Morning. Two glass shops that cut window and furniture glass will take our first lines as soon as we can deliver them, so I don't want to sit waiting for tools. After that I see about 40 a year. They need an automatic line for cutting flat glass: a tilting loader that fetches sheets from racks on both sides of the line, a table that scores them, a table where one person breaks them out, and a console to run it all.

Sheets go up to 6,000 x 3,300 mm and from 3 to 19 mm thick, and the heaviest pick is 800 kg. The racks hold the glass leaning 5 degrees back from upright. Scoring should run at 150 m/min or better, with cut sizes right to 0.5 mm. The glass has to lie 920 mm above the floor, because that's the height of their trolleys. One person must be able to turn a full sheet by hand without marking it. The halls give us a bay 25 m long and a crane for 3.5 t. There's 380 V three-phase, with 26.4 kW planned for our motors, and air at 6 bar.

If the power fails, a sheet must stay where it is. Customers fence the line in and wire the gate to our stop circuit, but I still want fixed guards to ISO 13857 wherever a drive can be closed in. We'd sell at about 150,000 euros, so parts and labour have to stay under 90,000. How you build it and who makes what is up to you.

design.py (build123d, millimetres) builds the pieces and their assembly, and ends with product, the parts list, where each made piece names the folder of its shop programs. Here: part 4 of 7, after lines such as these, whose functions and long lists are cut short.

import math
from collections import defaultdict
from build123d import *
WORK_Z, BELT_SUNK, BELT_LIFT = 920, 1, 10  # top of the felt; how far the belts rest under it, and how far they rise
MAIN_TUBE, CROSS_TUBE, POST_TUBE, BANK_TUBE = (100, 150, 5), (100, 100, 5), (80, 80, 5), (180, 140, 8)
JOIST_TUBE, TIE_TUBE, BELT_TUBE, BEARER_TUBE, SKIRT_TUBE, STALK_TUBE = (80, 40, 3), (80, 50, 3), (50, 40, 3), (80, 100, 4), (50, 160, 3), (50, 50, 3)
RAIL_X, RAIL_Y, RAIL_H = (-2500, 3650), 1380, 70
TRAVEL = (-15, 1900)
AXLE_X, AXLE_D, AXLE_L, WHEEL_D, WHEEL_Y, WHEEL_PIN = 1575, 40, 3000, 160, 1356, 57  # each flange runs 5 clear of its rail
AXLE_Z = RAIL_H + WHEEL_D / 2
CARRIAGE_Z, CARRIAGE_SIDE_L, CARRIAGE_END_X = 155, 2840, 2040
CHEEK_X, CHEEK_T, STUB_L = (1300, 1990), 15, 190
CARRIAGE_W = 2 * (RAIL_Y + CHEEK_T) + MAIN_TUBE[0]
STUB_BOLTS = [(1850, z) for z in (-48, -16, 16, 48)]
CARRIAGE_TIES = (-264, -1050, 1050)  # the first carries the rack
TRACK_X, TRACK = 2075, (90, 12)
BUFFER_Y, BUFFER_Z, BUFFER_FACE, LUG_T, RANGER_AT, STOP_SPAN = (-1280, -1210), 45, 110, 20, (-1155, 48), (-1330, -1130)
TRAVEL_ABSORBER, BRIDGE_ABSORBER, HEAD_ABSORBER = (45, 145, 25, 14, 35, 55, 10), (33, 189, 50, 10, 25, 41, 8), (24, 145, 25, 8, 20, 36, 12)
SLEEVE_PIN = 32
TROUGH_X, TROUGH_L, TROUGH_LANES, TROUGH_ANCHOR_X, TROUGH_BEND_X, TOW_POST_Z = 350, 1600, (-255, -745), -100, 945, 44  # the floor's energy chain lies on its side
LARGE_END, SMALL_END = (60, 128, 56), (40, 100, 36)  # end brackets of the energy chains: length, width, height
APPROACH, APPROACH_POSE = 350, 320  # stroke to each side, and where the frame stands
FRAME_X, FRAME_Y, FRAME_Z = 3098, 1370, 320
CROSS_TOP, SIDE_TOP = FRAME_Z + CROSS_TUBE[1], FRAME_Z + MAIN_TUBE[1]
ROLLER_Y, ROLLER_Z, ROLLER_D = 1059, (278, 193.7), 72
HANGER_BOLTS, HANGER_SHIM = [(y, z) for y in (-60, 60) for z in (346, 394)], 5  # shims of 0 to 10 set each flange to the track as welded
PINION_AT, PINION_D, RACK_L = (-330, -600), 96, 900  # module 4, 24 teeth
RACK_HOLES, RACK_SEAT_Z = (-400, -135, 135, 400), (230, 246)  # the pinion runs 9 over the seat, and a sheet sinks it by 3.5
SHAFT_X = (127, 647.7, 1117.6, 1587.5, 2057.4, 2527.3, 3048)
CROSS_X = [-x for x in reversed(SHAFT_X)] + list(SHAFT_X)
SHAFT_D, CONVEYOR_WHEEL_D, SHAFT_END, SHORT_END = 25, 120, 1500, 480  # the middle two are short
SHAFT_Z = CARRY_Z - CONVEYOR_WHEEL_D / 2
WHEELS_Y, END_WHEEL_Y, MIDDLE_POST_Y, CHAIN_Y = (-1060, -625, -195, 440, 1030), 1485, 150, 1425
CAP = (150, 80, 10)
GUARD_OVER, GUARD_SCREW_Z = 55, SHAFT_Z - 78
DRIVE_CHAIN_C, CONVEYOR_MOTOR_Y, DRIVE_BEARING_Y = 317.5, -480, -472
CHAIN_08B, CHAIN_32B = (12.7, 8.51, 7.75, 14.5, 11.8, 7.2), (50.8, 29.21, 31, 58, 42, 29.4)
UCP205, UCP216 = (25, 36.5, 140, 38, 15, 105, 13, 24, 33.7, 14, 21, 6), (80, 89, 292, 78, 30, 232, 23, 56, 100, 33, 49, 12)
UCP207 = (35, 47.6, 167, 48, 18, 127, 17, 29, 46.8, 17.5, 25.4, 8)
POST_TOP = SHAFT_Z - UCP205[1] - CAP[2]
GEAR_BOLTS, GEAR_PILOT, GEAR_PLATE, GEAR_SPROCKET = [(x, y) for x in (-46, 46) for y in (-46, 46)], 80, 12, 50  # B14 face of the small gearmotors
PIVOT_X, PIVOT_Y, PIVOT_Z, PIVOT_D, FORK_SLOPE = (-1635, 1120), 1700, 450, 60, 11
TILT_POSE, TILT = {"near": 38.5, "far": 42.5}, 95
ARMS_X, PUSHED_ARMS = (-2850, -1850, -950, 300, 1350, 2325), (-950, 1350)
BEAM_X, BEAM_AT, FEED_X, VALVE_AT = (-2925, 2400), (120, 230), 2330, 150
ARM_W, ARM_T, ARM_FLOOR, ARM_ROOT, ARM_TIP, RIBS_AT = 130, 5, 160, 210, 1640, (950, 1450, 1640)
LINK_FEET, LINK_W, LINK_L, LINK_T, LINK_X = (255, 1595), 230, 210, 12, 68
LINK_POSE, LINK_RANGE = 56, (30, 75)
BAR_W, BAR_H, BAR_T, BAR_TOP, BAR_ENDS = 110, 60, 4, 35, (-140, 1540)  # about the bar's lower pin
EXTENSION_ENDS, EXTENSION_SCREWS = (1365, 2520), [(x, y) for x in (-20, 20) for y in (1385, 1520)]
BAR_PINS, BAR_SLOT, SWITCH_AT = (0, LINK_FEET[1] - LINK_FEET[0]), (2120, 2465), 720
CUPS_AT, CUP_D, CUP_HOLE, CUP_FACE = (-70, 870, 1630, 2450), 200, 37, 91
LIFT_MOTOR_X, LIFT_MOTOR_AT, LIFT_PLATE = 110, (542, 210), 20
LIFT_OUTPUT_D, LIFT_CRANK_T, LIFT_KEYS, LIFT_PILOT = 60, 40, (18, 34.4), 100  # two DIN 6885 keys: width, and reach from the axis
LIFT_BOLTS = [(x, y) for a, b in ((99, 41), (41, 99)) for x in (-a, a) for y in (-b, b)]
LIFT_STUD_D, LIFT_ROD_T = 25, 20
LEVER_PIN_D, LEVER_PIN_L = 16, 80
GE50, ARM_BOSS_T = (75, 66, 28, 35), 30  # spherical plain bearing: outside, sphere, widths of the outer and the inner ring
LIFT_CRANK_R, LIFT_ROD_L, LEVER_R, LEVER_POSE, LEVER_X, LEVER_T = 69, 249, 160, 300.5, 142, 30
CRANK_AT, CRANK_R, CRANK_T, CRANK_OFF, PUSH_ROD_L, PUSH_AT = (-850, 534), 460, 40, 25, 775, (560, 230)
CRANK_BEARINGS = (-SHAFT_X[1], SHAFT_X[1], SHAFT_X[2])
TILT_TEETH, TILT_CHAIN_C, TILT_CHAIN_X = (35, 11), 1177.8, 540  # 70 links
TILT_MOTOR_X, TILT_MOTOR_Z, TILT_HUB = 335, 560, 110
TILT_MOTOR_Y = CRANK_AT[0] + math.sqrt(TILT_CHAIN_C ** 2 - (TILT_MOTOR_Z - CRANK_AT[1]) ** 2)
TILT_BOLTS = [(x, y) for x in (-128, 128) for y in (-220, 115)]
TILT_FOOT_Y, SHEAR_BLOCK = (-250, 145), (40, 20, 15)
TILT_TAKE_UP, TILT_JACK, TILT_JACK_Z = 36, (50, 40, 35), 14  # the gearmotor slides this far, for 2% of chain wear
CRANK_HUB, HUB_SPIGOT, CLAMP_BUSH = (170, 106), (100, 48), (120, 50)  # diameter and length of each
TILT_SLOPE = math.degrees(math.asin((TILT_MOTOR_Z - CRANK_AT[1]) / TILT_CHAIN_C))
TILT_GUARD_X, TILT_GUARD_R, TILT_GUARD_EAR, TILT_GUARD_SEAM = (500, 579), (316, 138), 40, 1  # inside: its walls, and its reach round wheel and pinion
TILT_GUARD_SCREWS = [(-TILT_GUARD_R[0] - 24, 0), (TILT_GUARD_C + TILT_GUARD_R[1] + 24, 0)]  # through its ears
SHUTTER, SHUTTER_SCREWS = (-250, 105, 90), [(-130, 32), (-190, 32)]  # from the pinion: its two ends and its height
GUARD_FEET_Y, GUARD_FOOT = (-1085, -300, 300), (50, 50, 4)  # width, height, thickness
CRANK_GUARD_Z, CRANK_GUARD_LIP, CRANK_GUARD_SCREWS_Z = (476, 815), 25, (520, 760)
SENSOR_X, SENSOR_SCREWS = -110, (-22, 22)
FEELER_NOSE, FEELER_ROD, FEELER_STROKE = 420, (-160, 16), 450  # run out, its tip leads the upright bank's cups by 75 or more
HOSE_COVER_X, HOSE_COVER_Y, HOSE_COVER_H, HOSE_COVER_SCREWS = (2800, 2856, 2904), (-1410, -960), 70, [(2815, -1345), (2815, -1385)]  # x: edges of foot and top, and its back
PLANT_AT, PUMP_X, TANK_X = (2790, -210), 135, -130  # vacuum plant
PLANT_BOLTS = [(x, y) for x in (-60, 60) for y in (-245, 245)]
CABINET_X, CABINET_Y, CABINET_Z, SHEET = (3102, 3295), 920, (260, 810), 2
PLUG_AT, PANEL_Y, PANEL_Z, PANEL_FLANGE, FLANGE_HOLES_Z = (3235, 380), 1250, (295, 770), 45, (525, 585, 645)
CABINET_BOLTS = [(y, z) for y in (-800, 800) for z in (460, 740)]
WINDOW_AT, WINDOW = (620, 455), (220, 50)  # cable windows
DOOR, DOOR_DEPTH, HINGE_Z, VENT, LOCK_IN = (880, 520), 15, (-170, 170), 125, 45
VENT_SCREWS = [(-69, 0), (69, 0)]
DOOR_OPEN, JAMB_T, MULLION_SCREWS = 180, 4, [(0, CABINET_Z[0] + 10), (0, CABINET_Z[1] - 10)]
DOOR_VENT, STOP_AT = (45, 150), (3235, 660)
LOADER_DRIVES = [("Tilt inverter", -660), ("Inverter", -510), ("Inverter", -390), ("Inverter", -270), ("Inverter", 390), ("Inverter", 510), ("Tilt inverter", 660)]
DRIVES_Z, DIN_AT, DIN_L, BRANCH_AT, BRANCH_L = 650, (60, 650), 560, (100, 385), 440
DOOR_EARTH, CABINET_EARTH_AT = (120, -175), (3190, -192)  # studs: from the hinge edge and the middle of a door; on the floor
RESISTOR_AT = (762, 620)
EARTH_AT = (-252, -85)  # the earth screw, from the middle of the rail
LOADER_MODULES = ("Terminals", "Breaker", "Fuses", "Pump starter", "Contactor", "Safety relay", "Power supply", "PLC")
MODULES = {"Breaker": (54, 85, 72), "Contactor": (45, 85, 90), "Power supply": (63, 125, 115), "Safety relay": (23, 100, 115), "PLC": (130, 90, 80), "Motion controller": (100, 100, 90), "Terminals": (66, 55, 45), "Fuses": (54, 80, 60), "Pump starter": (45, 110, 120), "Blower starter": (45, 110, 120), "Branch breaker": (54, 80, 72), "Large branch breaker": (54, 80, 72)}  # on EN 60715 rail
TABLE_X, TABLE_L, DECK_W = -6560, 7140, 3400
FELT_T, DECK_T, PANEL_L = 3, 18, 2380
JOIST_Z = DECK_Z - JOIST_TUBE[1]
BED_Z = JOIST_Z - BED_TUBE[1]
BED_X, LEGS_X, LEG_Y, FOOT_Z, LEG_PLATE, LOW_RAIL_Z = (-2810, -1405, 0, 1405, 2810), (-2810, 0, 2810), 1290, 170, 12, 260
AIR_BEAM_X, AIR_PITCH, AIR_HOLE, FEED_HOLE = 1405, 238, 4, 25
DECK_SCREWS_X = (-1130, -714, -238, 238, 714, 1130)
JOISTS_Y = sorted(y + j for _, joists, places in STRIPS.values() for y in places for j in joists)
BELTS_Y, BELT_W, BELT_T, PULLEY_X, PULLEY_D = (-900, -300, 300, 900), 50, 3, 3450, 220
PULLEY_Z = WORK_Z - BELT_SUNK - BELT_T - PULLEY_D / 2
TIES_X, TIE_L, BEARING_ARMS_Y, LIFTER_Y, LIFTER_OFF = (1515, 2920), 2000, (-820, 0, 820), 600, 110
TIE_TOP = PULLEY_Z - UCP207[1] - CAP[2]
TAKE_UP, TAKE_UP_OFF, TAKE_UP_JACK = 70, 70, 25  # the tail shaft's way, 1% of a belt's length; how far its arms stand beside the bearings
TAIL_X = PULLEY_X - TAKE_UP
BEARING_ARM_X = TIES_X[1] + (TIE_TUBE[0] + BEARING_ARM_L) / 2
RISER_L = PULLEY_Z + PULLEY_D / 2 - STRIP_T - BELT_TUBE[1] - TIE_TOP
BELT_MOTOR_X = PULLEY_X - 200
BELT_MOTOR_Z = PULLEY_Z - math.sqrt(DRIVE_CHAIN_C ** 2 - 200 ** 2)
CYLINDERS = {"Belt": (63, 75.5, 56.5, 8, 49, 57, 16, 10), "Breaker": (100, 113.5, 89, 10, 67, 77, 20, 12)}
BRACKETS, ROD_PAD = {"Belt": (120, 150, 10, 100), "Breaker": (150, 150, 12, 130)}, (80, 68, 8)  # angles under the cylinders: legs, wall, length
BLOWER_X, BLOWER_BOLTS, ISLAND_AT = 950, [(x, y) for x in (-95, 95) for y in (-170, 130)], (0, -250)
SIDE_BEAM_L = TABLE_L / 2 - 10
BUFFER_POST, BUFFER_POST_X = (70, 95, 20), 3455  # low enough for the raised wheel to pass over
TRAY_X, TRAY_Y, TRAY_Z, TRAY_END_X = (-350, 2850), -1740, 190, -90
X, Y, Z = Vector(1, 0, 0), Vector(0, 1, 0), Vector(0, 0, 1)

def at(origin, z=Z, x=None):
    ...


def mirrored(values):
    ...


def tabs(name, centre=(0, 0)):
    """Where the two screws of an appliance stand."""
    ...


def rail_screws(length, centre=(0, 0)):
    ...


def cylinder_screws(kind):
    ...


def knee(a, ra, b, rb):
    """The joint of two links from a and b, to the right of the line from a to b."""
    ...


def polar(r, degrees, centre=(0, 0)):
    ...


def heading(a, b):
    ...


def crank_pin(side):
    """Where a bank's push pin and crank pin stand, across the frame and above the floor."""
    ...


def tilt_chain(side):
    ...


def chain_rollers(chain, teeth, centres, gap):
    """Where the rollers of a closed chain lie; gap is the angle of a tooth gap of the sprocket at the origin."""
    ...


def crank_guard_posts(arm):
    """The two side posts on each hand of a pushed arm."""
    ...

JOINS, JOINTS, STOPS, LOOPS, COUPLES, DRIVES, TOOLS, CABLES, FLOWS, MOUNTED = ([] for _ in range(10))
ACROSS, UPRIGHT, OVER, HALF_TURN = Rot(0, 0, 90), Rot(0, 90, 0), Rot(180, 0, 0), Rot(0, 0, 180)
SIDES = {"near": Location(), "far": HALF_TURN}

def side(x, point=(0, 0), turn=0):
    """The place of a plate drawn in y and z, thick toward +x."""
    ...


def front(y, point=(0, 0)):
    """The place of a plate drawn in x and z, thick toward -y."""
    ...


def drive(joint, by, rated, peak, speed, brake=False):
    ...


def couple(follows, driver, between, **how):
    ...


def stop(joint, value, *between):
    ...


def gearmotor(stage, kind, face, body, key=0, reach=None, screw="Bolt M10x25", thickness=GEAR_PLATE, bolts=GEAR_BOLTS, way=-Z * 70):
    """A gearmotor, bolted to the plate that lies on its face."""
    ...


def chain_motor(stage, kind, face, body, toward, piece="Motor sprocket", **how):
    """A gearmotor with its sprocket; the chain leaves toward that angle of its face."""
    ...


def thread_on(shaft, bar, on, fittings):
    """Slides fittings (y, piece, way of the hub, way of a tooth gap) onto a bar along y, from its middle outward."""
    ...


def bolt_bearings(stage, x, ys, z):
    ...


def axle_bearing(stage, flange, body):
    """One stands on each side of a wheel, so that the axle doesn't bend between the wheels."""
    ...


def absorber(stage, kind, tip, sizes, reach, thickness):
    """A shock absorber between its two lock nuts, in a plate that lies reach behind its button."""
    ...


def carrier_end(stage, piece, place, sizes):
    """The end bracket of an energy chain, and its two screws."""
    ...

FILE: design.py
def lay_carriage(line):
    rails = [line.put("Floor rail", Pos(0, s * RAIL_Y, 0)) for s in (-1, 1)]
    ends = {(r, s): line.put("Travel stop", Pos(x + s * BUFFER_FACE, r * sum(STOP_SPAN) / 2, 0) * Rot(0, 0, -90 * s)) for r in (1, -1) for x, s in zip(TRAVEL, (-1, 1))}
    MOUNTED.extend([*rails, *ends.values()])
    MOUNTED.extend(line.put("Trough", Pos(TROUGH_X + s * TROUGH_L / 2, 0, 0)) for s in (-1, 1))
    MOUNTED.append(line.put("Floor chain fixed end", Pos(TROUGH_ANCHOR_X, TROUGH_LANES[1], 0)))
    car = line.aside("carriage")
    sides = [car.put("Carriage side", Pos(0, s * RAIL_Y, CARRIAGE_Z)) for s in (-1, 1)]
    ties = [car.put("Carriage tie", Pos(x, 0, 180) * ACROSS, weld=sides) for x in CARRIAGE_TIES]
    car.put("Rack seat", Pos(CARRIAGE_TIES[0], PINION_AT[1], 0) * ACROSS, weld=ties[0])
    for turn, beam in zip(SIDES.values(), sides):
        car.within(turn).put("Buffer lug", side(-LUG_T / 2), Y * 200, weld=beam)
    car.put("Tow post", Pos(CARRIAGE_TIES[1], TROUGH_LANES[0], 0), -Z * 50, weld=ties[1])
    cheeks = [(end, y * RAIL_Y + face * 50, face) for end in (0, 1) for y in (-1, 1) for face in (-1, 1)]
    plates = [car.within(Rot(0, 0, 180 * end)).put("Wheel cheek", front(y + CHEEK_T * (face > 0), (0, CARRIAGE_Z)), Y * 60 * face, weld=sides[(y > 0) != end]) for end, y, face in cheeks]
    face = at((AXLE_X, 0, AXLE_Z), Y, -X)
    for k, turn in enumerate(SIDES.values()):
        end = car.aside().within(turn)
        beam = end.put("Carriage end", Pos(CARRIAGE_END_X, 0, CARRIAGE_Z) * ACROSS)
        for s in (-1, 1):
            end.put("Carriage stub", Pos(CHEEK_X[1] - STUB_L / 2, s * RAIL_Y, CARRIAGE_Z), -X * 100, weld=beam)
            end.put("Track stop", front(s * CARRIAGE_W / 2 + 10 * (s > 0), (CARRIAGE_END_X, CARRIAGE_Z)), Y * 50 * s, weld=beam)
        end.put("Track", Pos(TRACK_X, 0, 236) * ACROSS, weld=beam)
        if k == 0:
            end.put("Travel motor plate", front(GEAR_PLATE, (AXLE_X, AXLE_Z)), -X * 100, weld=beam)
        car.within(turn).fit(f"carriage end {k + 1}", end, X * 520)
        JOINS.extend([cheek, beam, "weld"] for cheek in plates[4 * k:4 * k + 4])  # once the bolts have drawn the end square
    for end, y, s in cheeks:
        car.screws("Bolt M10x25", Rot(0, 0, 180 * end) * at((0, y + s * CHEEK_T, CARRIAGE_Z), Y * s, X), STUB_BOLTS)
    motor = car.unit([("Travel gearmotor", face), ("Travel sleeve", face, "front axle")], [-Y * 60, Z * 300])
    car.screws("Bolt M10x25", face, GEAR_BOLTS, GEAR_PLATE)
    for body, x in (("front axle", AXLE_X), ("rear axle", -AXLE_X)):
        hubs = [at((x, s * WHEEL_Y, AXLE_Z), Y * s, Z) for s in (-1, 1)]
        wheels = [car.put("Travel wheel", hub, body=body) for hub in hubs]
        flanges = {(s, out): at((x, s * (RAIL_Y + out * (MAIN_TUBE[0] / 2 + CHEEK_T)), AXLE_Z), Y * s * out, X * -s * out) for s in (-1, 1) for out in (-1, 1)}
        for s in (-1, 1):
            axle_bearing(car, flanges[s, -1], body)
        axle = car.put("Axle", Pos(x, 0, AXLE_Z) * ACROSS, Y * AXLE_L, body)
        for s, wheel in zip((-1, 1), wheels):
            car.cross_pin("Wheel pin", 80, at((x, s * WHEEL_Y, AXLE_Z), Y * s, X * -s), WHEEL_PIN, [wheel, axle], body)
            axle_bearing(car, flanges[s, 1], body)
        for flange in flanges.values():
            car.within(body=body).grub(flange, AXLE_D / 2, 43.8, 8, 8)
        if x > 0:
            car.cross_pin("Sleeve pin", 55, face, SLEEVE_PIN, [motor[1], axle], body)
        car.hinge(body, (x, 0, AXLE_Z), Y)
        couple(body, "travel", (wheels[0], rails[0]), friction=True)
    rack = Pos(PINION_AT[0] + PINION_D / 2, PINION_AT[1], RACK_SEAT_Z[1]) * Rot(0, 0, -90)
    car.put("Approach rack", rack)
    car.screws("Cap screw M8x45", rack, [(x, 18) for x in RACK_HOLES], 30)
    for r, turn in zip((1, -1), SIDES.values()):
        for y, s in zip(BUFFER_Y, (-1, 1)):
            button = absorber(car.within(turn), "Travel", at((s * BUFFER_FACE, y, BUFFER_Z), X * s, Y), TRAVEL_ABSORBER, BUFFER_FACE - LUG_T / 2, LUG_T)
            stop("travel", TRAVEL[r * s > 0], button, ends[r, r * s])
    mount(car, "Travel sensor", side(LUG_T / 2, RANGER_AT))
    carrier_end(car, "Floor chain moving end", at((CARRIAGE_TIES[1], TROUGH_LANES[0], TOW_POST_Z), -Z, X), SMALL_END)
    line.fit("carriage", car, Z * 400)
    line.joint("travel", "slide", "carriage", (0, 0, RAIL_H), X, TRAVEL, lifts_off=True)
    drive("travel", motor, 3350, 5000, 420, True)


def weld_frame(frame):
    beams = {}
    for name, turn in SIDES.items():
        half = frame.within(turn)
        first = half.put("Frame sensor side", Pos(-FRAME_X / 2, -FRAME_Y, FRAME_Z + 75))
        beams[name] = (first, half.put("Frame side", Pos(FRAME_X / 2, -FRAME_Y, FRAME_Z + 75), weld=first))
        for s, beam in zip((-1, 1), beams[name]):
            half.put("Frame cap", at((s * FRAME_X, -FRAME_Y, FRAME_Z + 75), X * s, Y), X * 50 * s, weld=beam)
    cross = {x: frame.put("Frame cross", Pos(x, 0, FRAME_Z + 50) * ACROSS, weld=[beams["near"][x > 0], beams["far"][x < 0]]) for x in CROSS_X}

    def post(stage, piece, x, y, foot, on):
        name = stage.put(piece, Pos(x, y, (foot + POST_TOP) / 2) * UPRIGHT, weld=on)
        stage.put("Bearing cap", Pos(x, y, POST_TOP), weld=name)

    for (name, turn), s in zip(SIDES.items(), (1, -1)):
        half = frame.within(turn)
        for x in PIVOT_X:
            for offset in (-41, 21):
                half.put("Pivot fork", side(x + offset, (-PIVOT_Y, PIVOT_Z)), -Y * 100, weld=beams[name][x > 0])
        for x in CRANK_BEARINGS:
            pad = half.put("Crank pad", Pos(x, CRANK_AT[0], CROSS_TOP + 12.5) * ACROSS, weld=cross[s * x])
            for end in (-1, 1):
                half.put("Shear block", Pos(x, CRANK_AT[0] + end * (UCP216[2] + SHEAR_BLOCK[1]) / 2, CROSS_TOP + 25), weld=pad)
        for y in (-ROLLER_Y, ROLLER_Y):
            half.put("Hanger pad", side(SHAFT_X[4] + 50, (y, 0)), X * 50, weld=cross[s * SHAFT_X[4]])
        seat = half.put("Tilt motor plate", Pos(TILT_MOTOR_X, TILT_MOTOR_Y, FRAME_Z - 20), -Z * 50, weld=[cross[s * x] for x in SHAFT_X[:2]])
        for x, _ in TILT_BOLTS[::2]:
            half.put("Tilt jack", Pos(TILT_MOTOR_X + x, TILT_MOTOR_Y + TILT_FOOT_Y[0] - TILT_JACK[1] / 2 - 2, FRAME_Z), weld=seat)
        for x in CROSS_X[1:]:
            if s * x != SHAFT_X[0]:
                post(half, "Side post", s * x, -FRAME_Y, SIDE_TOP, beams[name][s * x > 0])
    for x in CROSS_X[1:]:
        post(frame, "Middle post", x, -MIDDLE_POST_Y if x == SHAFT_X[0] else MIDDLE_POST_Y, CROSS_TOP, cross[x])
    frame.put("Approach motor plate", Pos(*PINION_AT, FRAME_Z - GEAR_PLATE), -Z * 50, weld=[cross[-x] for x in SHAFT_X[:2]])
    stand = frame.put("Conveyor motor plate", front(CONVEYOR_MOTOR_Y, (SHAFT_X[3], SHAFT_Z - DRIVE_CHAIN_C)), weld=cross[SHAFT_X[3]])
    frame.put("Bearing cap", Pos(SHAFT_X[3], DRIVE_BEARING_Y, POST_TOP), weld=stand)
    frame.put("Plant plate", Pos(*PLANT_AT, CROSS_TOP), weld=[cross[x] for x in SHAFT_X[-2:]])
    for y in sorted({y for y, _ in CABINET_BOLTS}):
        frame.put("Cabinet upright", side(FRAME_X - 20, (y, 0)), weld=cross[SHAFT_X[-1]])


def lay_approach(line, frame):
    face = at((*PINION_AT, FRAME_Z), -Z, -Y)
    weldment = frame.aside()
    weld_frame(weldment)
    motor = gearmotor(weldment, "Approach", face, "approach pinion")
    pinion = weldment.put("Approach pinion", face, -Z * 50, "approach pinion")
    weldment.within(body="approach pinion").grub(face, 17.5, 27, 6, 12)
    line.fit("upper frame", weldment, Z * 400)
    for k, turn in enumerate(SIDES.values()):
        for j, s in enumerate((-1, 1)):
            hanger, place = frame.aside().within(turn), side(SHAFT_X[4] + 65 + HANGER_SHIM, (s * ROLLER_Y, 0))
            hanger.put("Roller hanger", place)
            for z, kind in zip(ROLLER_Z, ("load", "keeper")):
                body, seat = f"{kind} roller {2 * k + j + 1}", hanger.within(place * Pos(0, z, 0) * OVER)
                _, roller = seat.unit([("Roller stud", Location()), ("Track roller", Location(), body)], Z * 50)
                seat.put("Roller nut", Pos(0, 0, -32), -Z * 30)
                seat.hinge(body)
                if kind == "load":
                    couple(body, "approach", (roller, f"Track-{k + 1}"), friction=True)
                elif k == 0:
                    stop("approach", s * APPROACH - APPROACH_POSE, roller, f"Track stop-{j + 1}")
            frame.within(turn).put("Hanger shim", place * Pos(0, 0, -HANGER_SHIM), X * 80)
            frame.within(turn).fit(f"roller hanger {2 * k + j + 1}", hanger, X * 80)
            frame.within(turn * place).unit([("Safety washer", Pos(*point, 20)) for point in HANGER_BOLTS], Z * 20)
            frame.screws("Bolt M14x40", turn * place, HANGER_BOLTS, 21.2)  # class 10.9
    frame.joint("approach", "slide", "frame", (0, 0, ROLLER_Z[0]), Y, (-APPROACH - APPROACH_POSE, APPROACH - APPROACH_POSE), on="carriage")
    couple("approach pinion", "approach", (pinion, "Approach rack-1"), ratio=360 / (math.pi * PINION_D), unit=True)
    drive("approach", motor, 4400, 6600, 155, True)


def weld_tilt_guard(half, upper):
    """Half of a chain case, built aside: the hood, or the trough with its feet."""
    case, (x0, x1) = half.aside(), TILT_GUARD_X
    lying = lambda x, t=0: side(x, CRANK_AT, TILT_SLOPE) if upper else side(x + t, CRANK_AT, TILT_SLOPE) * OVER
    rim = case.put("Tilt guard rim", lying((x0 + x1) / 2))
    wall = case.put("Tilt guard front", lying(x0 - SHEET, SHEET), -X * 50, weld=rim)
    screws = [(TILT_CHAIN_C + u, w if upper else -w) for u, w in SHUTTER_SCREWS]
    case.weld_nuts(wall, side(x0, CRANK_AT, TILT_SLOPE), screws)
    back = case.put("Tilt guard back", lying(x1, SHEET), X * 50, weld=rim)
    for y in () if upper else GUARD_FEET_Y:
        case.put("Tilt guard foot", Pos(SHAFT_X[1], y, CROSS_TOP), X * 50, weld=back)
    case.put("Tilt guard shutter", lying(x0 - 2 * SHEET, SHEET) * Pos(TILT_CHAIN_C, 0, 0), -X * 50)
    case.screws("Button screw M5x10", side(x0 - 2 * SHEET, CRANK_AT, TILT_SLOPE) * OVER, [(u, -w) for u, w in screws])
    return case


def lay_tilt_drive(half, name):
    crank, output, (push, pin) = f"{name} crank", f"{name} tilt pinion", crank_pin(name)
    turn, motor_at = heading(CRANK_AT, pin), (TILT_MOTOR_Y, TILT_MOTOR_Z)
    for piece, arm in zip(("Long crank guard", "Crank guard"), PUSHED_ARMS):
        half.put(piece, way=[Y * 30, Z * 500])
        half.screws("Flange bolt M6x12", front(POST_TUBE[0] / 2 - FRAME_Y + SHEET) * OVER, [(x, -z) for x in crank_guard_posts(arm) for z in CRANK_GUARD_SCREWS_Z])
    half.fit(f"{name} tilt guard trough", weld_tilt_guard(half, False), [Z * 30, -X * 20, Z * 700])  # round the middle post's cap
    half.screws("Flange bolt M6x12", Pos(SHAFT_X[1], 0, CROSS_TOP), [(0, y) for y in GUARD_FEET_Y], GUARD_FOOT[2])
    key = TILT_SLOPE + heading((TILT_CHAIN_C, 0), max(chain_rollers(*tilt_chain(name))))
    unit, foot, hub = half.aside(), Pos(TILT_MOTOR_X, TILT_MOTOR_Y, FRAME_Z), side(TILT_CHAIN_X, motor_at, key) * OVER
    motor = unit.unit([("Tilt gearmotor", foot), ("Tilt output", side(TILT_MOTOR_X, motor_at, key), output)], Z * 100)
    pinion = unit.put("Tilt pinion", hub, X * 100, output)
    unit.within(body=output).grub(hub, 35, 45, 10, 20)
    half.screws("Bolt M16x80", foot * front(TILT_FOOT_Y[0] - 80), [(x, TILT_JACK_Z) for x, _ in TILT_BOLTS[::2]], reach=Z * 300)
    half.fit(f"{name} tilt motor", unit, Z * 600)
    half.screws("Bolt M20x70", foot, TILT_BOLTS, 25)
    for piece, z in (("Washer M20", 20), ("Nut M20", 24)):
        half.unit([(piece, foot * Pos(*point, -z) * OVER) for point in TILT_BOLTS], -Z * 27)
    half.hinge(output, (TILT_MOTOR_X, *motor_at), X)
    cranks = half.aside(crank)
    shaft = cranks.put("Crank shaft", Pos(0, *CRANK_AT) * Rot(turn, 0, 0))
    hub = side(TILT_CHAIN_X, CRANK_AT, turn) * OVER
    wheel = cranks.put("Tilt wheel", hub, X * 950)
    for seat, way in ((Pos(0, 0, TILT_HUB - CLAMP_BUSH[1]), -X * 1500), (Pos(0, 0, CLAMP_BUSH[1] - CHAIN_32B[5] / 2) * OVER, X * 900)):
        cranks.put("Clamp bush", hub * seat, way, clamp=[wheel, shaft])
    for x in CRANK_BEARINGS:
        cranks.unit([("Crank bearing", Pos(x, CRANK_AT[0], CRANK_AT[1] - UCP216[1]) * ACROSS, "frame"), ("Crank bearing ring", side(x, CRANK_AT))], X * math.copysign(750, x))
        cranks.grub(side(x, CRANK_AT), 40, 39.4, 12, 12)
    for k, (x, s) in enumerate(zip(PUSHED_ARMS, (1, -1))):
        rod, hub = f"{name} push rod {k + 1}", side(x + s * (CRANK_OFF + CRANK_T / 2) - CRANK_T / 2, CRANK_AT, turn)
        keyless, end = cranks.aside(), at((x + s * CRANK_OFF, *CRANK_AT), X * s)
        web = keyless.put("Tilt crank", hub)
        boss = keyless.put("Crank hub", end, X * 60 * s, weld=web)
        bush = keyless.put("Clamp bush", end * Pos(0, 0, CRANK_HUB[1] - CLAMP_BUSH[1]), X * 60 * s, clamp=boss)
        cranks.fit(f"{name} crank {k + 1}", keyless, X * -130 * s)
        JOINS.append([bush, shaft, "clamp"])
        stud = at((x + s * (CRANK_OFF + CRANK_T), *pin), X * -s)
        journal = cranks.put("Crank stud", stud, X * -60 * s, press=web)
        pusher = half.aside(rod).within(side(x, pin, heading(pin, push)))
        bar = pusher.put("Push rod")
        eyes = [Pos(0, 0, -20), Pos(PUSH_ROD_L, 0, -20) * HALF_TURN]
        for eye, place in [(pusher.put("Rod eye", place, weld=bar), place) for place in eyes]:
            pusher.put("Rod bush", place, Z * 50, press=eye)
        cranks.fit(rod, pusher, X * -60 * s)
        cranks.circlip(40, stud, CRANK_T + 45.5, journal)
        cranks.hinge(rod, (x, *pin), X)
        cranks.loop(rod, f"{name} bank", (x, *push))
    half.fit(crank, cranks, Z * 700)
    half.screws("Bolt M20x50", Pos(0, CRANK_AT[0], CRANK_AT[1] - UCP216[1] + UCP216[4]), [(x, s * UCP216[5] / 2) for x in CRANK_BEARINGS for s in (-1, 1)])
    half.hinge(crank, (0, *CRANK_AT), X)
    couple(output, crank, (pinion, wheel), belt=half.put(f"{name.title()} tilt chain", side(TILT_CHAIN_X, CRANK_AT, TILT_SLOPE), "opened"))
    half.fit(f"{name} tilt guard hood", weld_tilt_guard(half, True), [Z * 30, -X * 9, Z * 700])
    seam = Pos(sum(TILT_GUARD_X) / 2, *CRANK_AT) * Rot(TILT_SLOPE, 0, 0) * ACROSS
    half.screws("Button screw M8x20", seam, TILT_GUARD_SCREWS, SHEET)
    half.unit([("Lock nut", seam * Pos(*point, -SHEET) * OVER) for point in TILT_GUARD_SCREWS], Plane(seam).z_dir * -25)
    drive(f"{name} tilt", motor, 18800, 28000, 9, True)  # the least, in mid swing; the cranks give more toward both ends, nearly five times as much lying flat


def lay_conveyor(frame):
    xs = CROSS_X[1:]
    bodies = {x: "conveyor" if x == SHAFT_X[3] else f"conveyor shaft {k + 1}" for k, x in enumerate(xs)}
    # each gap has its chain on the side where no arm stands
    gaps = [(a, b, 0 if a == -b else CHAIN_Y if any(a < x < b for x in ARMS_X) else -CHAIN_Y) for a, b in zip(xs, xs[1:])]
    motor, pinion, chain = chain_motor(frame, "Conveyor", front(CONVEYOR_MOTOR_Y, (SHAFT_X[3], SHAFT_Z - DRIVE_CHAIN_C)), "conveyor motor", 90, reach=-Y * 150 + Z * 500, way=[-Z * 130, Y * 500])
    drive_y, sprockets, ends = CONVEYOR_MOTOR_Y - GEAR_SPROCKET, {}, {}
    for x in xs:
        short, flip = abs(x) == SHAFT_X[0], -1 if x == SHAFT_X[0] else 1
        ends[x] = [-flip] if short else [-1, 1]
        bearings = [flip * MIDDLE_POST_Y] + [s * FRAME_Y for s in ends[x]] + [DRIVE_BEARING_Y] * (x == SHAFT_X[3])
        shaft = frame.aside(bodies[x]).within(Pos(x, 0, SHAFT_Z))
        bar = shaft.put("Short shaft" if short else "Conveyor shaft", Rot(0, 0, 90 * flip))
        sprockets[x] = thread_on(shaft, bar, "frame", [
            *[(flip * y, "Conveyor wheel", -flip, X * flip) for y in WHEELS_Y if not short or y < SHORT_END],
            *[(y, "Shaft bearing", -1, X) for y in bearings],
            *[(y, "Sprocket", 1 if y < 0 else -1, Z) for a, b, y in gaps if x in (a, b)],
            *[(drive_y, "Sprocket", 1, -X)] * (x == SHAFT_X[3])])
        frame.fit(bodies[x], shaft, Z * 300)
        bolt_bearings(frame, x, bearings, SHAFT_Z)
        frame.hinge(bodies[x], (x, 0, SHAFT_Z), -Y)
    couple("conveyor motor", "conveyor", (pinion, sprockets[SHAFT_X[3]][drive_y]), belt=frame.put("Drive chain", chain, "opened"))
    for a, b, y in sorted(gaps, key=lambda gap: abs(gap[0] + gap[1] - 2 * SHAFT_X[3])):
        long, (follower, leader) = b - a > 500, (b, a) if a >= SHAFT_X[3] else (a, b)
        chain = frame.put("Long chain" if long else "Chain" if y else "Middle chain", front(y, (a, SHAFT_Z)), "opened")
        couple(bodies[follower], bodies[leader], (sprockets[follower][y], sprockets[leader][y]), belt=chain)
        if y:
            guard = frame.within(Pos(a, 0, 0) if y < 0 else Pos(b, 0, 0) * HALF_TURN)
            guard.put("Long chain guard" if long else "Chain guard", way=-Y * 120)
            guard.screws("Button screw M5x10", front(-FRAME_Y - 40 - SHEET), [(x, GUARD_SCREW_Z) for x in (0, b - a)])
    for x in xs:
        for s in ends[x]:
            place = at((x, s * END_WHEEL_Y, SHAFT_Z), Y * -s, X * s)
            frame.put("Conveyor wheel", place, Y * 60 * s, bodies[x])
            frame.within(body=bodies[x]).grub(place, SHAFT_D / 2, 21, 8, 12)
    drive("conveyor", motor, 145, 215, 400)


def lay_bank(half, name):
    body, shaft_body = f"{name} bank", f"{name} lift shaft"
    hung = half.within(Pos(0, -PIVOT_Y, PIVOT_Z) * Rot(TILT_POSE[name], 0, 0), body)
    bank, (low, high) = hung.aside(), ((u, LINK_W) for u in LINK_FEET)
    beam = bank.put("Bank beam", Pos(sum(BEAM_X) / 2, *BEAM_AT))
    for x, s in zip(BEAM_X, (-1, 1)):
        bank.put("Beam cap", at((x, *BEAM_AT), X * s, Y), X * 50 * s, weld=beam)
    lugs = [bank.put("Pivot lug", side(x - 20), -Z * 50, weld=beam) for x in PIVOT_X]
    bosses, arm_pins = [], []
    for k, x in enumerate(ARMS_X):
        arm = bank.aside().within(Pos(x, 0, 0))
        kind = "Pushed arm" if x in PUSHED_ARMS else "Arm"
        floor = arm.put(f"{kind} floor", Pos(0, 0, ARM_FLOOR))
        channel = [arm.put(f"{kind} side", side(offset), weld=floor) for offset in (-ARM_W / 2, ARM_W / 2 - ARM_T)]
        for u in RIBS_AT:
            arm.put("Arm rib", front(u), weld=channel)
        for offset, wall in zip((-60, 21), channel * (x in PUSHED_ARMS)):
            arm.put("Push boss", side(offset, PUSH_AT), weld=wall)
        bosses.append(arm.put("Arm boss", side(-ARM_BOSS_T / 2), weld=floor))  # tacked on a mandrel through all six
        arm_pins.append(arm.put("Link pin", side(0, high), X * 170, weld=channel))
        bank.fit(f"{name} arm {k + 1}", arm, Y * 200)
        JOINS.extend([wall, beam, "weld"] for wall in (*channel, bosses[-1]))
    bank.put("Lift motor plate", side(LIFT_MOTOR_X), Y * 200, weld=beam)
    for x, lug in zip(PIVOT_X, lugs):
        bank.put("Pivot bush", side(x - 20), X * 50, press=lug)
    bank.put("Hose tail", at((FEED_X, BEAM_AT[0], ARM_FLOOR), -Z), -Z * 20)
    FLOWS.append({"of": "air", "bar": 0.6, "in": bank.point((ARMS_X[-1], VALVE_AT, BEAM_AT[1] + 72)), "out": bank.point((FEED_X, BEAM_AT[0], ARM_FLOOR - 12)), "bore": 6})  # drawn off by the pump
    lower_links, faces = [], [(s, s * (LINK_X + LINK_T / 2) - LINK_T / 2) for s in (-1, 1)]

    def link(stage, piece, group, place, bushes, link_body, way, bush="Link bush"):
        sub = stage.aside(link_body).within(place)
        made = sub.put(piece)
        for along in bushes:
            sub.put(bush, Pos(along, 0, 0), Z * 30, press=made)
        stage.fit(group, sub, way)
        return made

    for k, (x, boss) in enumerate(zip(ARMS_X, bosses)):
        outer, _ = bank.unit([("Lift bearing", side(x, low)), ("Lift bearing ring", side(x, low), shaft_body)], [X * 38, Z * 200])
        JOINS.append([outer, boss, "press"])
        bank.put("Arm valve", Pos(x, VALVE_AT, BEAM_AT[1] + 70), Z * 50)
        bar_body, pin = f"{name} bar {k + 1}", polar(LINK_L, LINK_POSE, low)
        group = bank.aside(bar_body)
        bar = group.within(Pos(x, *pin))
        channel = bar.put("Cup bar")
        bar_pins = [bar.put("Link pin", side(0, (y, 0)), X * 170, weld=channel) for y in BAR_PINS]
        bar.put("Bar extension", way=-Z * 80)
        bar.screws("Button screw M8x20", Pos(0, 0, BAR_TOP), EXTENSION_SCREWS)
        bar.unit([("Lock nut", Pos(*point, BAR_TOP - 2 * BAR_T) * OVER) for point in EXTENSION_SCREWS], -Z * 70)
        for y in CUPS_AT:
            if y > BAR_ENDS[1]:
                bar.put("Cup washer", Pos(0, y, BAR_TOP - BAR_T), Z * 20)
            stem = bar.put("Cup stem", Pos(0, y, BAR_TOP), Z * 70)
            bar.put("Cup nut", Pos(0, y, BAR_TOP - BAR_T * (1 + (y > BAR_ENDS[1])) - 12), -Z * 70)
            cup = bar.put("Suction cup", Pos(0, y, BAR_TOP), Z * 40)
        bar.put("Tee plug", at((0, CUPS_AT[-1] + 14, BAR_TOP - 43), Y), Y * 100, press=stem)  # the fitting's collet grips it
        if k == 3:
            bar.put("Glass switch", Pos(0, SWITCH_AT, BAR_TOP))
            bar.screws("Cap screw M4x10", Pos(0, SWITCH_AT, BAR_TOP + 4), [(-20, 0), (20, 0)])
            TOOLS.append({"on": cup, "at": bar.point((0, sum(CUPS_AT) / 4, BAR_TOP + CUP_FACE)), "payload_kg": 800})
        for s, offset in faces:
            place = side(x + offset, low, LINK_POSE)
            lower_links.append((link(group, "Lower link", f"{name} lower link {2 * k + 1 + (s > 0)}", place, [LINK_L], shaft_body, X * 25 * s), place))
            bar.circlip(20, at((0, 0, 0), X * s), LINK_X + LINK_T + 0.3, bar_pins[0])
        bank.fit(bar_body, group, Z * 300)
        for s, offset in faces:
            upper = f"{name} upper link {2 * k + 1 + (s > 0)}"
            link(bank, "Upper link", upper, side(x + offset, high, LINK_POSE), [0, LINK_L], upper, X * 25 * s)
            for point, *holder in ((high, arm_pins[k], body), (polar(LINK_L, LINK_POSE, high), bar_pins[1], bar_body)):
                bank.circlip(20, at((x, *point), X * s), LINK_X + LINK_T + 0.3, *holder)
            bank.hinge(upper, (x + offset + LINK_T / 2, *high), X)
            bank.loop(upper, bar_body, (x + offset + LINK_T / 2, *polar(LINK_L, LINK_POSE, high)))
        bank.hinge(bar_body, (x, *pin), X, on=shaft_body)
    hub, lever_pin = side(LEVER_X, low, LEVER_POSE), polar(LEVER_R, LEVER_POSE, low)
    rocker = bank.put("Lift lever", hub, Y * 300, shaft_body)
    shaft = bank.put("Lift shaft", Pos(0, *low) * Rot(LINK_POSE, 0, 0), X * 5400, shaft_body)
    bank.cross_pin("Lever pin", LEVER_PIN_L, hub, LEVER_T / 2, [rocker, shaft], shaft_body)
    for made, place in lower_links:
        bank.cross_pin("Link cross pin", 75, place * HALF_TURN, LINK_T / 2, [made, shaft], shaft_body)
    crank_body, rod_body, crank_at = f"{name} lift crank", f"{name} lift rod", knee(LIFT_MOTOR_AT, LIFT_CRANK_R, lever_pin, LIFT_ROD_L)
    key = heading(crank_at, LIFT_MOTOR_AT)
    motor = gearmotor(bank, "Lift", side(LIFT_MOTOR_X, LIFT_MOTOR_AT), crank_body, key, Z * 300, "Bolt M12x35", LIFT_PLATE, LIFT_BOLTS)
    hub = side(LEVER_X + LEVER_T - LIFT_CRANK_T, LIFT_MOTOR_AT, key)
    crank = bank.put("Lift crank", hub, [X * 42, Z * 200], crank_body)
    bank.within(body=crank_body).grub(hub, LIFT_OUTPUT_D / 2, LIFT_CRANK_T / 2, 8, 12)
    studs = [(point, bank.put("Lift stud", side(LEVER_X, point), [X * 32, Z * 100 * (1 if seat == crank else -1)], holder, press=seat), holder) for point, holder, seat in ((crank_at, crank_body, crank), (lever_pin, shaft_body, rocker))]
    link(bank, "Lift rod", rod_body, side(LEVER_X + LEVER_T + 3, lever_pin, heading(lever_pin, crank_at)), [0, LIFT_ROD_L], rod_body, X * 28, "Lift bush")
    for point, *holder in studs:
        bank.circlip(LIFT_STUD_D, side(LEVER_X, point), LEVER_T + LIFT_ROD_T + 3.3, *holder)
    bank.joint(f"{name} lift", "hinge", shaft_body, (0, *low), X, [end - LINK_POSE for end in LINK_RANGE])
    bank.hinge(rod_body, (LEVER_X + LEVER_T + 3 + LIFT_ROD_T / 2, *lever_pin), X, on=shaft_body)
    bank.loop(rod_body, crank_body, (LEVER_X + LEVER_T + 3 + LIFT_ROD_T / 2, *crank_at))
    drive(f"{name} lift", motor, 2000, 3000, 23, True)  # the least, in mid stroke; the crank gives more toward both ends
    hung.fit(body, bank, Z * 900)
    for x in PIVOT_X:
        pivot = hung.put("Pivot pin", side(x), X * 110, "frame")
        for s in (-1, 1):
            hung.circlip(PIVOT_D, at((x, 0, 0), X * s), 41.3, pivot, "frame")
    for x in PUSHED_ARMS:
        pivot = hung.put("Push pin", side(x, PUSH_AT), X * 150)
        for s in (-1, 1):
            hung.circlip(40, at((x, *PUSH_AT), X * s), ARM_W / 2 + 0.3, pivot)
    hung.joint(f"{name} tilt", "hinge", body, (0, 0, 0), X, (-TILT_POSE[name], TILT - TILT_POSE[name]), on="frame")
    seat = front(-FRAME_Y - 50, (SENSOR_X, FRAME_Z + 75))
    feeler = f"{name} feeler"
    housing, rod = half.unit([("Rack sensor", seat), ("Rack sensor rod", seat, feeler)], -Y * 200)
    tip = half.put("Rack sensor tip", seat, -Y * 30, feeler)
    half.within(seat).joint(feeler, "slide", feeler, (0, 0, FEELER_NOSE), Z, (0, FEELER_STROKE))
    stop(feeler, 0, housing, tip)
    stop(feeler, FEELER_STROKE, housing, rod)
    drive(feeler, (housing, rod), 40, 60, 300)
    half.screws("Cap screw M5x16", seat, [(0, y) for y in SENSOR_SCREWS], 6, X * 100)


def mount(stage, name, place):
    """An appliance and its two screws."""
    stage.within(place).put(name, way=Z * 30)
    stage.screws("Cap screw M5x10", place, tabs(name), 3)


def module_places(rail_at, modules, length=DIN_L):
    widths = [MODULES[name][0] + 3 for name in modules]
    return [rail_at[0] - length / 2 + 18 + sum(widths[:k]) + width / 2 for k, width in enumerate(widths)]


def branch_breakers(drives):
    """One for each drive that hangs on the mains."""
    return ["Large branch breaker" if name == "Tilt inverter" else "Branch breaker" for name, _ in drives if name != "Industrial PC"]


def fill_plate(stage, drives, drives_z, rail_at, modules, branch_at):
    for name, x in drives:
        mount(stage, name, Pos(x, drives_z, 0))
    for piece, centre, length, row in (("DIN rail", rail_at, DIN_L, modules), ("Branch rail", branch_at, BRANCH_L, branch_breakers(drives))):
        rail = stage.put(piece, Pos(*centre, 0))
        stage.screws("Cap screw M5x10", Pos(*centre, 1), rail_screws(length))
        for name, x in zip(row, module_places(centre, row, length)):
            stage.put(name, Pos(x, centre[1], 0), Z * 30, snap=rail)
    earth = Pos(*rail_at, 0) * Pos(*EARTH_AT, 0)
    stage.put("Earth lug", earth, Z * 30)
    stage.put("Toothed washer", earth * Pos(0, 0, 1), Z * 30)
    stage.screws("Cap screw M5x10", earth, z=1.6)


def vent(stage, place):
    stage.within(place).put("Vent", way=-Z * 50)
    stage.screws("Button screw M4x8", place, VENT_SCREWS, SHEET)


def panel_unit(stage, pieces, place, thickness):
    stage.within(place).unit([(piece, Location()) for piece in pieces], Z * 60)
    stage.within(place).put("Panel nut", Pos(0, 0, -thickness - 5), -Z * 50)


def hang_door(stage, piece, size, vent_at, hinge_side, shell, jamb, tongue):
    """The stage stands on the door's face, with z into the cabinet."""
    body, lock = piece.lower(), piece.lower() + " lock"
    leaf, hinges = stage.aside(body), [at((hinge_side * (size[0] / 2 + 8), y, DOOR_DEPTH - 8), Y) for y in HINGE_Z]
    sheet = leaf.put(piece)
    for place in hinges:
        leaf.put("Hinge socket", place, X * 30 * hinge_side, weld=sheet)
        leaf.put("Hinge pin", place, -Y * 30, stage.body, weld=jamb)  # tacked with the door in its opening
    leaf.put("Earth stud", Pos(hinge_side * (size[0] / 2 - DOOR_EARTH[0]), DOOR_EARTH[1], SHEET), Z * 30, weld=sheet)
    vent(leaf, Pos(hinge_side * vent_at[0], vent_at[1], 0))
    latch = leaf.within(Pos(hinge_side * (LOCK_IN - size[0] / 2), 0, 0))
    latch.unit([("Lock housing", Location()), ("Lock handle", Location(), lock)], -Z * 30)
    latch.put("Panel nut", Pos(0, 0, SHEET), Z * 30)
    latch.put(tongue, Pos(0, 0, DOOR_DEPTH + SHEET) * Rot(0, 0, 90 + 90 * hinge_side), Z * 20, lock)
    latch.within(body=lock).screws("Flange bolt M6x12", Pos(0, 0, DOOR_DEPTH + SHEET + 3))
    stage.fit(body, leaf, [X * 20 * hinge_side, -Z * 100])
    stage.joint(body, "hinge", body, hinges[0].position, Y * -hinge_side, (0, DOOR_OPEN), after={lock: 90}, lifts_off=True)
    latch.hinge(lock)
    stop(body, 0, sheet, shell)

def lay_cabinet(frame):
    plant = frame.within(Pos(*PLANT_AT, CROSS_TOP + 8))
    for piece, x in (("Vacuum pump", PUMP_X), ("Vacuum tank", TANK_X)):
        plant.put(piece, Pos(x, 0, 0), Z * 60)
        plant.screws("Cap screw M8x20", Pos(x, 0, 6), PLANT_BOLTS)
    for turn in SIDES.values():
        frame.put("Hose cover", turn * Pos(0, 0, SIDE_TOP))
        frame.screws("Cap screw M5x10", turn * Pos(0, 0, SIDE_TOP), HOSE_COVER_SCREWS, SHEET)
    cabinet, (x0, x1) = frame.aside(), CABINET_X
    shell = cabinet.put("Cabinet shell")
    cabinet.put("Earth stud", Pos(*CABINET_EARTH_AT, CABINET_Z[0] + SHEET), [Z * 50, X * 200], weld=shell)
    jambs = [cabinet.put("Cabinet jamb", side(x1 - JAMB_T, (s * (CABINET_Y - 20), 0)), X * 30, weld=shell) for s in (-1, 1)]
    doors = [(piece, s, at((x1 + DOOR_DEPTH, -s * (DOOR[0] / 2 + 3), sum(CABINET_Z) / 2), -X, -Y)) for piece, s in (("Near door", 1), ("Far door", -1))]
    for s, jamb in zip((-1, 1), jambs):
        wall = cabinet.put("Cabinet side", front(s * CABINET_Y + SHEET * (s > 0)), Y * 30 * s, weld=[shell, jamb])
        panel_unit(cabinet, ("Stop button", "Stop button head"), at((STOP_AT[0], s * (CABINET_Y + SHEET), STOP_AT[1]), Y * s), SHEET)
        cabinet.put("Blanking plug", at((PLUG_AT[0], s * (CABINET_Y + SHEET), PLUG_AT[1]), Y * -s), Y * 20 * s, glue=wall)
    frame.put("End panel", side(FRAME_X), X * 100)
    frame.fit("cabinet", cabinet, X * 100)
    for point in CABINET_BOLTS:
        frame.put("Cabinet spacer", side(x0 + SHEET, point), X * 250)
    panel = frame.aside().within(side(x0 + SHEET + 15))
    chassis = panel.put("Cabinet plate")
    fill_plate(panel.within(Pos(0, 0, 3)), LOADER_DRIVES, DRIVES_Z, DIN_AT, LOADER_MODULES, BRANCH_AT)
    for s in (-1, 1):
        mount(panel, "Brake resistor", Pos(s * RESISTOR_AT[0], RESISTOR_AT[1], 3))
    frame.fit("cabinet plate", panel, X * 250)
    frame.screws("Bolt M10x40", side(x0 + SHEET + 18), CABINET_BOLTS)
    for s, name in zip((-1, 1), SIDES):
        frame.put(f"{name.title()} cable entry", side(x0 + SHEET + 18, (s * WINDOW_AT[0], WINDOW_AT[1])) * OVER, X * 250, glue=chassis)
    frame.put("Cabinet mullion", side(x1 - 2 * SHEET), X * 100)
    frame.steps[-1]["turn"] = {"at": frame.point((x1, 0, sum(CABINET_Z) / 2)), "axis": frame.way(X), "angle": 45}
    frame.screws("Button screw M4x8", side(x1), MULLION_SCREWS)
    for (piece, s, face), jamb in zip(doors, jambs):
        hang_door(frame.within(face), piece, DOOR, DOOR_VENT, s, shell, jamb, "Cranked tongue")


def stand_leg(stage, piece, x, y, top):
    """A leg between its two plates; returns the leg and the upper plate."""
    foot = stage.put("Leg plate", Pos(x, y, FOOT_Z))
    leg = stage.put(piece, Pos(x, y, (FOOT_Z + top) / 2) * UPRIGHT, weld=foot)
    return leg, stage.put("Leg plate", Pos(x, y, top - LEG_PLATE), weld=leg)


def stand_foot(stage, x, y, under=FOOT_Z):
    foot = stage.aside()
    name = foot.put("Levelling foot", Pos(x, y, 0))
    foot.put("Foot nut", Pos(x, y, under - 10), Z * 70)
    stage.fit(name.lower().replace("-", " "), foot, -Z * 60)
    MOUNTED.append(name)  # the floor holds it by friction, without an anchor


def lay_joists(stage, piece, length, ys, beams):
    halves = []
    for y in ys:
        for s in (1, -1):
            halves.append((stage.put(piece, Pos(s * length / 2, y, JOIST_Z + 20) * Rot(0, 0, 90 - 90 * s), weld=[name for x, name in beams.items() if s * x >= 0] + [halves[-1][0] for _ in range(s < 0)]), s, y))
    return halves


def lay_deck(stage, kind, place, joists, ducts):
    """A panel is bedded level in adhesive sealant on its joists, which seals each air hole to its duct."""
    x, y, _ = place.position
    panel = stage.put(f"{kind} panel", place, glue=[name for name, s, row in ducts if s * x >= 0 and round(row - y) in joists])
    stage.screws("Countersunk screw M5x25", place, [(x, y) for x in DECK_SCREWS_X for y in joists], DECK_T - 0.1)
    stage.put(f"{kind} felt", place * Pos(0, 0, DECK_T), glue=panel)


def lifter_seat(kind, x, y, rod_top, stroke, away):
    """The foot of a cylinder, with y pointing away from the beam that holds its bracket."""
    return Pos(x, y, rod_top - CYLINDERS[kind][5] - stroke) * Rot(0, 0, -90 * away)


def lifter(stage, kind, seat, stroke, body):
    foot_screw, rod_screw, pad = {"Belt": ("Cap screw M8x20", "M10x16", 0), "Breaker": ("Bolt M10x25", "M12x25", ROD_PAD[2])}[kind]
    names = stage.within(seat).unit([(f"{kind} cylinder", HALF_TURN), (f"{kind} piston", Location(), body)], Y * 150)
    stage.screws(foot_screw, seat * at((0, 0, -BRACKETS[kind][2]), -Z, Y), cylinder_screws(kind))
    stage.within(body=body).screws(f"Cap screw {rod_screw}", seat, z=CYLINDERS[kind][5] + stroke + pad + TIE_TUBE[2], reach=Z * TIE_TUBE[1])
    return names


def air_plant(stage, x):
    place = Pos(x, 0, LOW_RAIL_Z + 60)
    mount(stage, "Valve island", place * Pos(*ISLAND_AT, 0))
    stage.put("Blower", place, Y * 400)
    for s in (-1, 1):
        stage.screws("Bolt M10x25", place, [(x, y) for x, y in BLOWER_BOLTS if x * s > 0], 8, X * 150 * s)


def weld_bed(bed):
    legs = {(x, s): stand_leg(bed, "Leg", x, s * LEG_Y, BED_Z) for x in LEGS_X for s in (-1, 1)}
    rails = [bed.put("Long rail", Pos((a + b) / 2, s * (LEG_Y - 50), LOW_RAIL_Z), weld=[legs[a, s][0], legs[b, s][0]]) for a, b in zip(LEGS_X, LEGS_X[1:]) for s in (-1, 1)]
    for x in LEGS_X:
        bed.put("Cross rail", Pos(x, 0, LOW_RAIL_Z) * ACROSS, weld=[legs[x, s][0] for s in (-1, 1)])
    bed.put("Blower plate", Pos(BLOWER_X, 0, LOW_RAIL_Z + 50), weld=[bed.put("Cross rail", Pos(BLOWER_X + x, 0, LOW_RAIL_Z) * ACROSS, weld=rails[2:]) for x in (-160, 160)])
    beams = {x: bed.put("Air beam" if x == AIR_BEAM_X else "Bed beam", Pos(x, 0, BED_Z + 60) * ACROSS, weld=[legs[x, s][1] for s in (-1, 1) if x in LEGS_X]) for x in BED_X}
    bed.put("Air spigot", Pos(AIR_BEAM_X, 0, BED_Z - 50), -Z * 50, weld=beams[AIR_BEAM_X])
    for turn, flip in zip(SIDES.values(), (1, -1)):
        half, previous = bed.within(turn), []
        for s in (-1, 1):
            beam = half.put("Side beam", Pos(s * SIDE_BEAM_L / 2, -DECK_W / 2 - 50, BED_Z + 60) * Rot(0, 0, 90 - 90 * s), -Y * 100, weld=previous + [name for x, name in beams.items() if flip * s * x >= 0])
            half.put("Side cap", at((s * (TABLE_L / 2 - 10), -DECK_W / 2 - 50, BED_Z + 60), X * s, Y), X * 50 * s, weld=beam)
            previous.append(beam)
        for s, beam in zip((-1, 1), previous):
            half.put("Buffer post", at((s * BUFFER_POST_X, -DECK_W / 2 - 50, JOIST_Z), X * s, Y * s), weld=beam)
    seats = [(s * (x - LIFTER_OFF), lifter_seat("Belt", s * x, y, TIE_TOP - TIE_TUBE[1], BELT_LIFT, s)) for x in TIES_X for s in (-1, 1) for y in (-LIFTER_Y, LIFTER_Y)]
    for x, seat in seats:
        bed.within(seat).put("Lifter bracket", Pos(0, 40 - LIFTER_OFF, -10), Y * 100, weld=beams[x])
    arms = [bed.put("Tray arm", Pos(x - 20, -LEG_Y - 80, TRAY_Z) * Rot(0, 0, -90), -Y * 50, weld=legs[x, -1][0]) for x in LEGS_X[1:]]
    bed.put("Chain tray", Pos(0, TRAY_Y, TRAY_Z), -Y * 50, weld=arms)
    joists = lay_joists(bed, "Joist", TABLE_L / 2 - 10, JOISTS_Y, beams)
    for joist, s, y in joists:
        bed.put("Joist plug", at((s * (TABLE_L / 2 - 10), y, JOIST_Z + 20), X * s, Y), X * 30 * s, press=joist)
    return [seat for _, seat in seats], joists


def lay_belts(bed, seats):
    lift, pulleys = bed.within(body="belt frame"), {}
    for body, turn in (("tail pulleys", Location()), ("belts", HALF_TURN)):
        half, driven = lift.within(turn), body == "belts"
        half.put("Belt tie", Pos(TIES_X[0], 0, TIE_TOP - 25) * ACROSS, [X * 150, -Z * 60, -Y * 3000])
        end = half.aside()
        tie = end.put("Belt tie", Pos(TIES_X[1], 0, TIE_TOP - 25) * ACROSS)
        x, off = (PULLEY_X, 0) if driven else (TAIL_X, TAKE_UP_OFF)
        arms = [end.put("Bearing arm", Pos(BEARING_ARM_X, y - off if y > 0 else y + off, TIE_TOP - 25), weld=tie) for y in BEARING_ARMS_Y]
        for y, arm in zip(BEARING_ARMS_Y, arms):
            seat = end.put("Pulley bearing cap" if driven else "Take-up plate", Pos(x, y, TIE_TOP + CAP[2]) * OVER if y > 0 else Pos(x, y, TIE_TOP), weld=arm)
            if not driven:
                end.put("Take-up jack", Pos(x - (UCP207[2] + TAKE_UP_JACK) / 2 - 2, y, TIE_TOP + CAP[2]), weld=seat)
        fittings = [(y, "Pulley bearing", -1, X) for y in BEARING_ARMS_Y] + [(y, "Belt pulley", 1 if y > 0 else -1, X) for y in BELTS_Y]
        if driven:
            end.put("Belt motor plate", front(40 + GEAR_PLATE, (BELT_MOTOR_X, BELT_MOTOR_Z)), Y * 50, weld=arms[1])
            toward = heading((-BELT_MOTOR_X, BELT_MOTOR_Z), (-PULLEY_X, PULLEY_Z))
            motor, pinion, chain = chain_motor(end, "Belt", at((BELT_MOTOR_X, 40, BELT_MOTOR_Z), Y, -X), "belt motor", toward, "Belt motor sprocket")
            fittings.append((40 + GEAR_SPROCKET, "Belt sprocket", -1, Plane(chain).y_dir))
        shaft = end.aside(body).within(Pos(x, 0, PULLEY_Z))
        spindle = shaft.put("Pulley shaft", ACROSS)
        pulleys[body] = thread_on(shaft, spindle, "belt frame", fittings)
        end.fit(body, shaft, Z * 250)
        foot, bolts = Pos(x, 0, TIE_TOP + CAP[2]), [(s * UCP207[5] / 2, y) for y in BEARING_ARMS_Y for s in (-1, 1)]
        end.screws("Bolt M14x30" if driven else "Bolt M14x45", foot, bolts, UCP207[4])
        if not driven:
            for piece, z in (("Washer M14", CAP[2]), ("Nut M14", CAP[2] + 2.5)):
                end.unit([(piece, foot * Pos(*point, -z) * OVER) for point in bolts], -Z * 25)
            end.screws("Bolt M10x100", foot * at((-UCP207[2] / 2 - 100, 0, UCP207[4] / 2), -X, Y), [(y, 0) for y in BEARING_ARMS_Y])
        end.hinge(body, (x, 0, PULLEY_Z), Y if driven else -Y)
        if driven:
            couple("belt motor", body, (pinion, pulleys[body][40 + GEAR_SPROCKET]), belt=end.put("Belt chain", chain, "opened"))
        half.fit(f"{body} end", end, X * 1000)
    cylinder = [lifter(bed, "Belt", seat, BELT_LIFT, "belt frame") for seat in seats][0]
    for k, y in enumerate(BELTS_Y):
        lane = lift.aside()
        beam = lane.put("Belt beam", Pos(0, y, TIE_TOP + RISER_L + BELT_TUBE[1] / 2))
        for x in mirrored(TIES_X):
            lane.put("Belt riser", Pos(x, y, TIE_TOP), -Z * 50, weld=beam)
        lane.put("Slide strip", Pos(0, y, TIE_TOP + RISER_L + BELT_TUBE[1]), glue=beam)
        lift.fit(f"belt beam {k + 1}", lane, Z * 200)
        lift.screws("Cap screw M10x16", Pos(0, y, TIE_TOP - TIE_TUBE[2]) * OVER, [(x, 0) for x in mirrored(TIES_X)], reach=-Z * TIE_TUBE[1])
        belt = lift.put("Table belt", front(y, (-PULLEY_X, PULLEY_Z)), "threaded")  # spliced in place, then tightened to 650 N
        couple("tail pulleys", "belts", (pulleys["tail pulleys"][y], pulleys["belts"][-y]), belt=belt)
    bed.joint("belt lift", "slide", "belt frame", (0, 0, TIE_TOP), Z, (0, BELT_LIFT))
    for value in (0, BELT_LIFT):
        stop("belt lift", value, *cylinder)
    drive("belt lift", cylinder, 14900, 14900, 50)
    drive("belts", motor, 260, 390, 220)
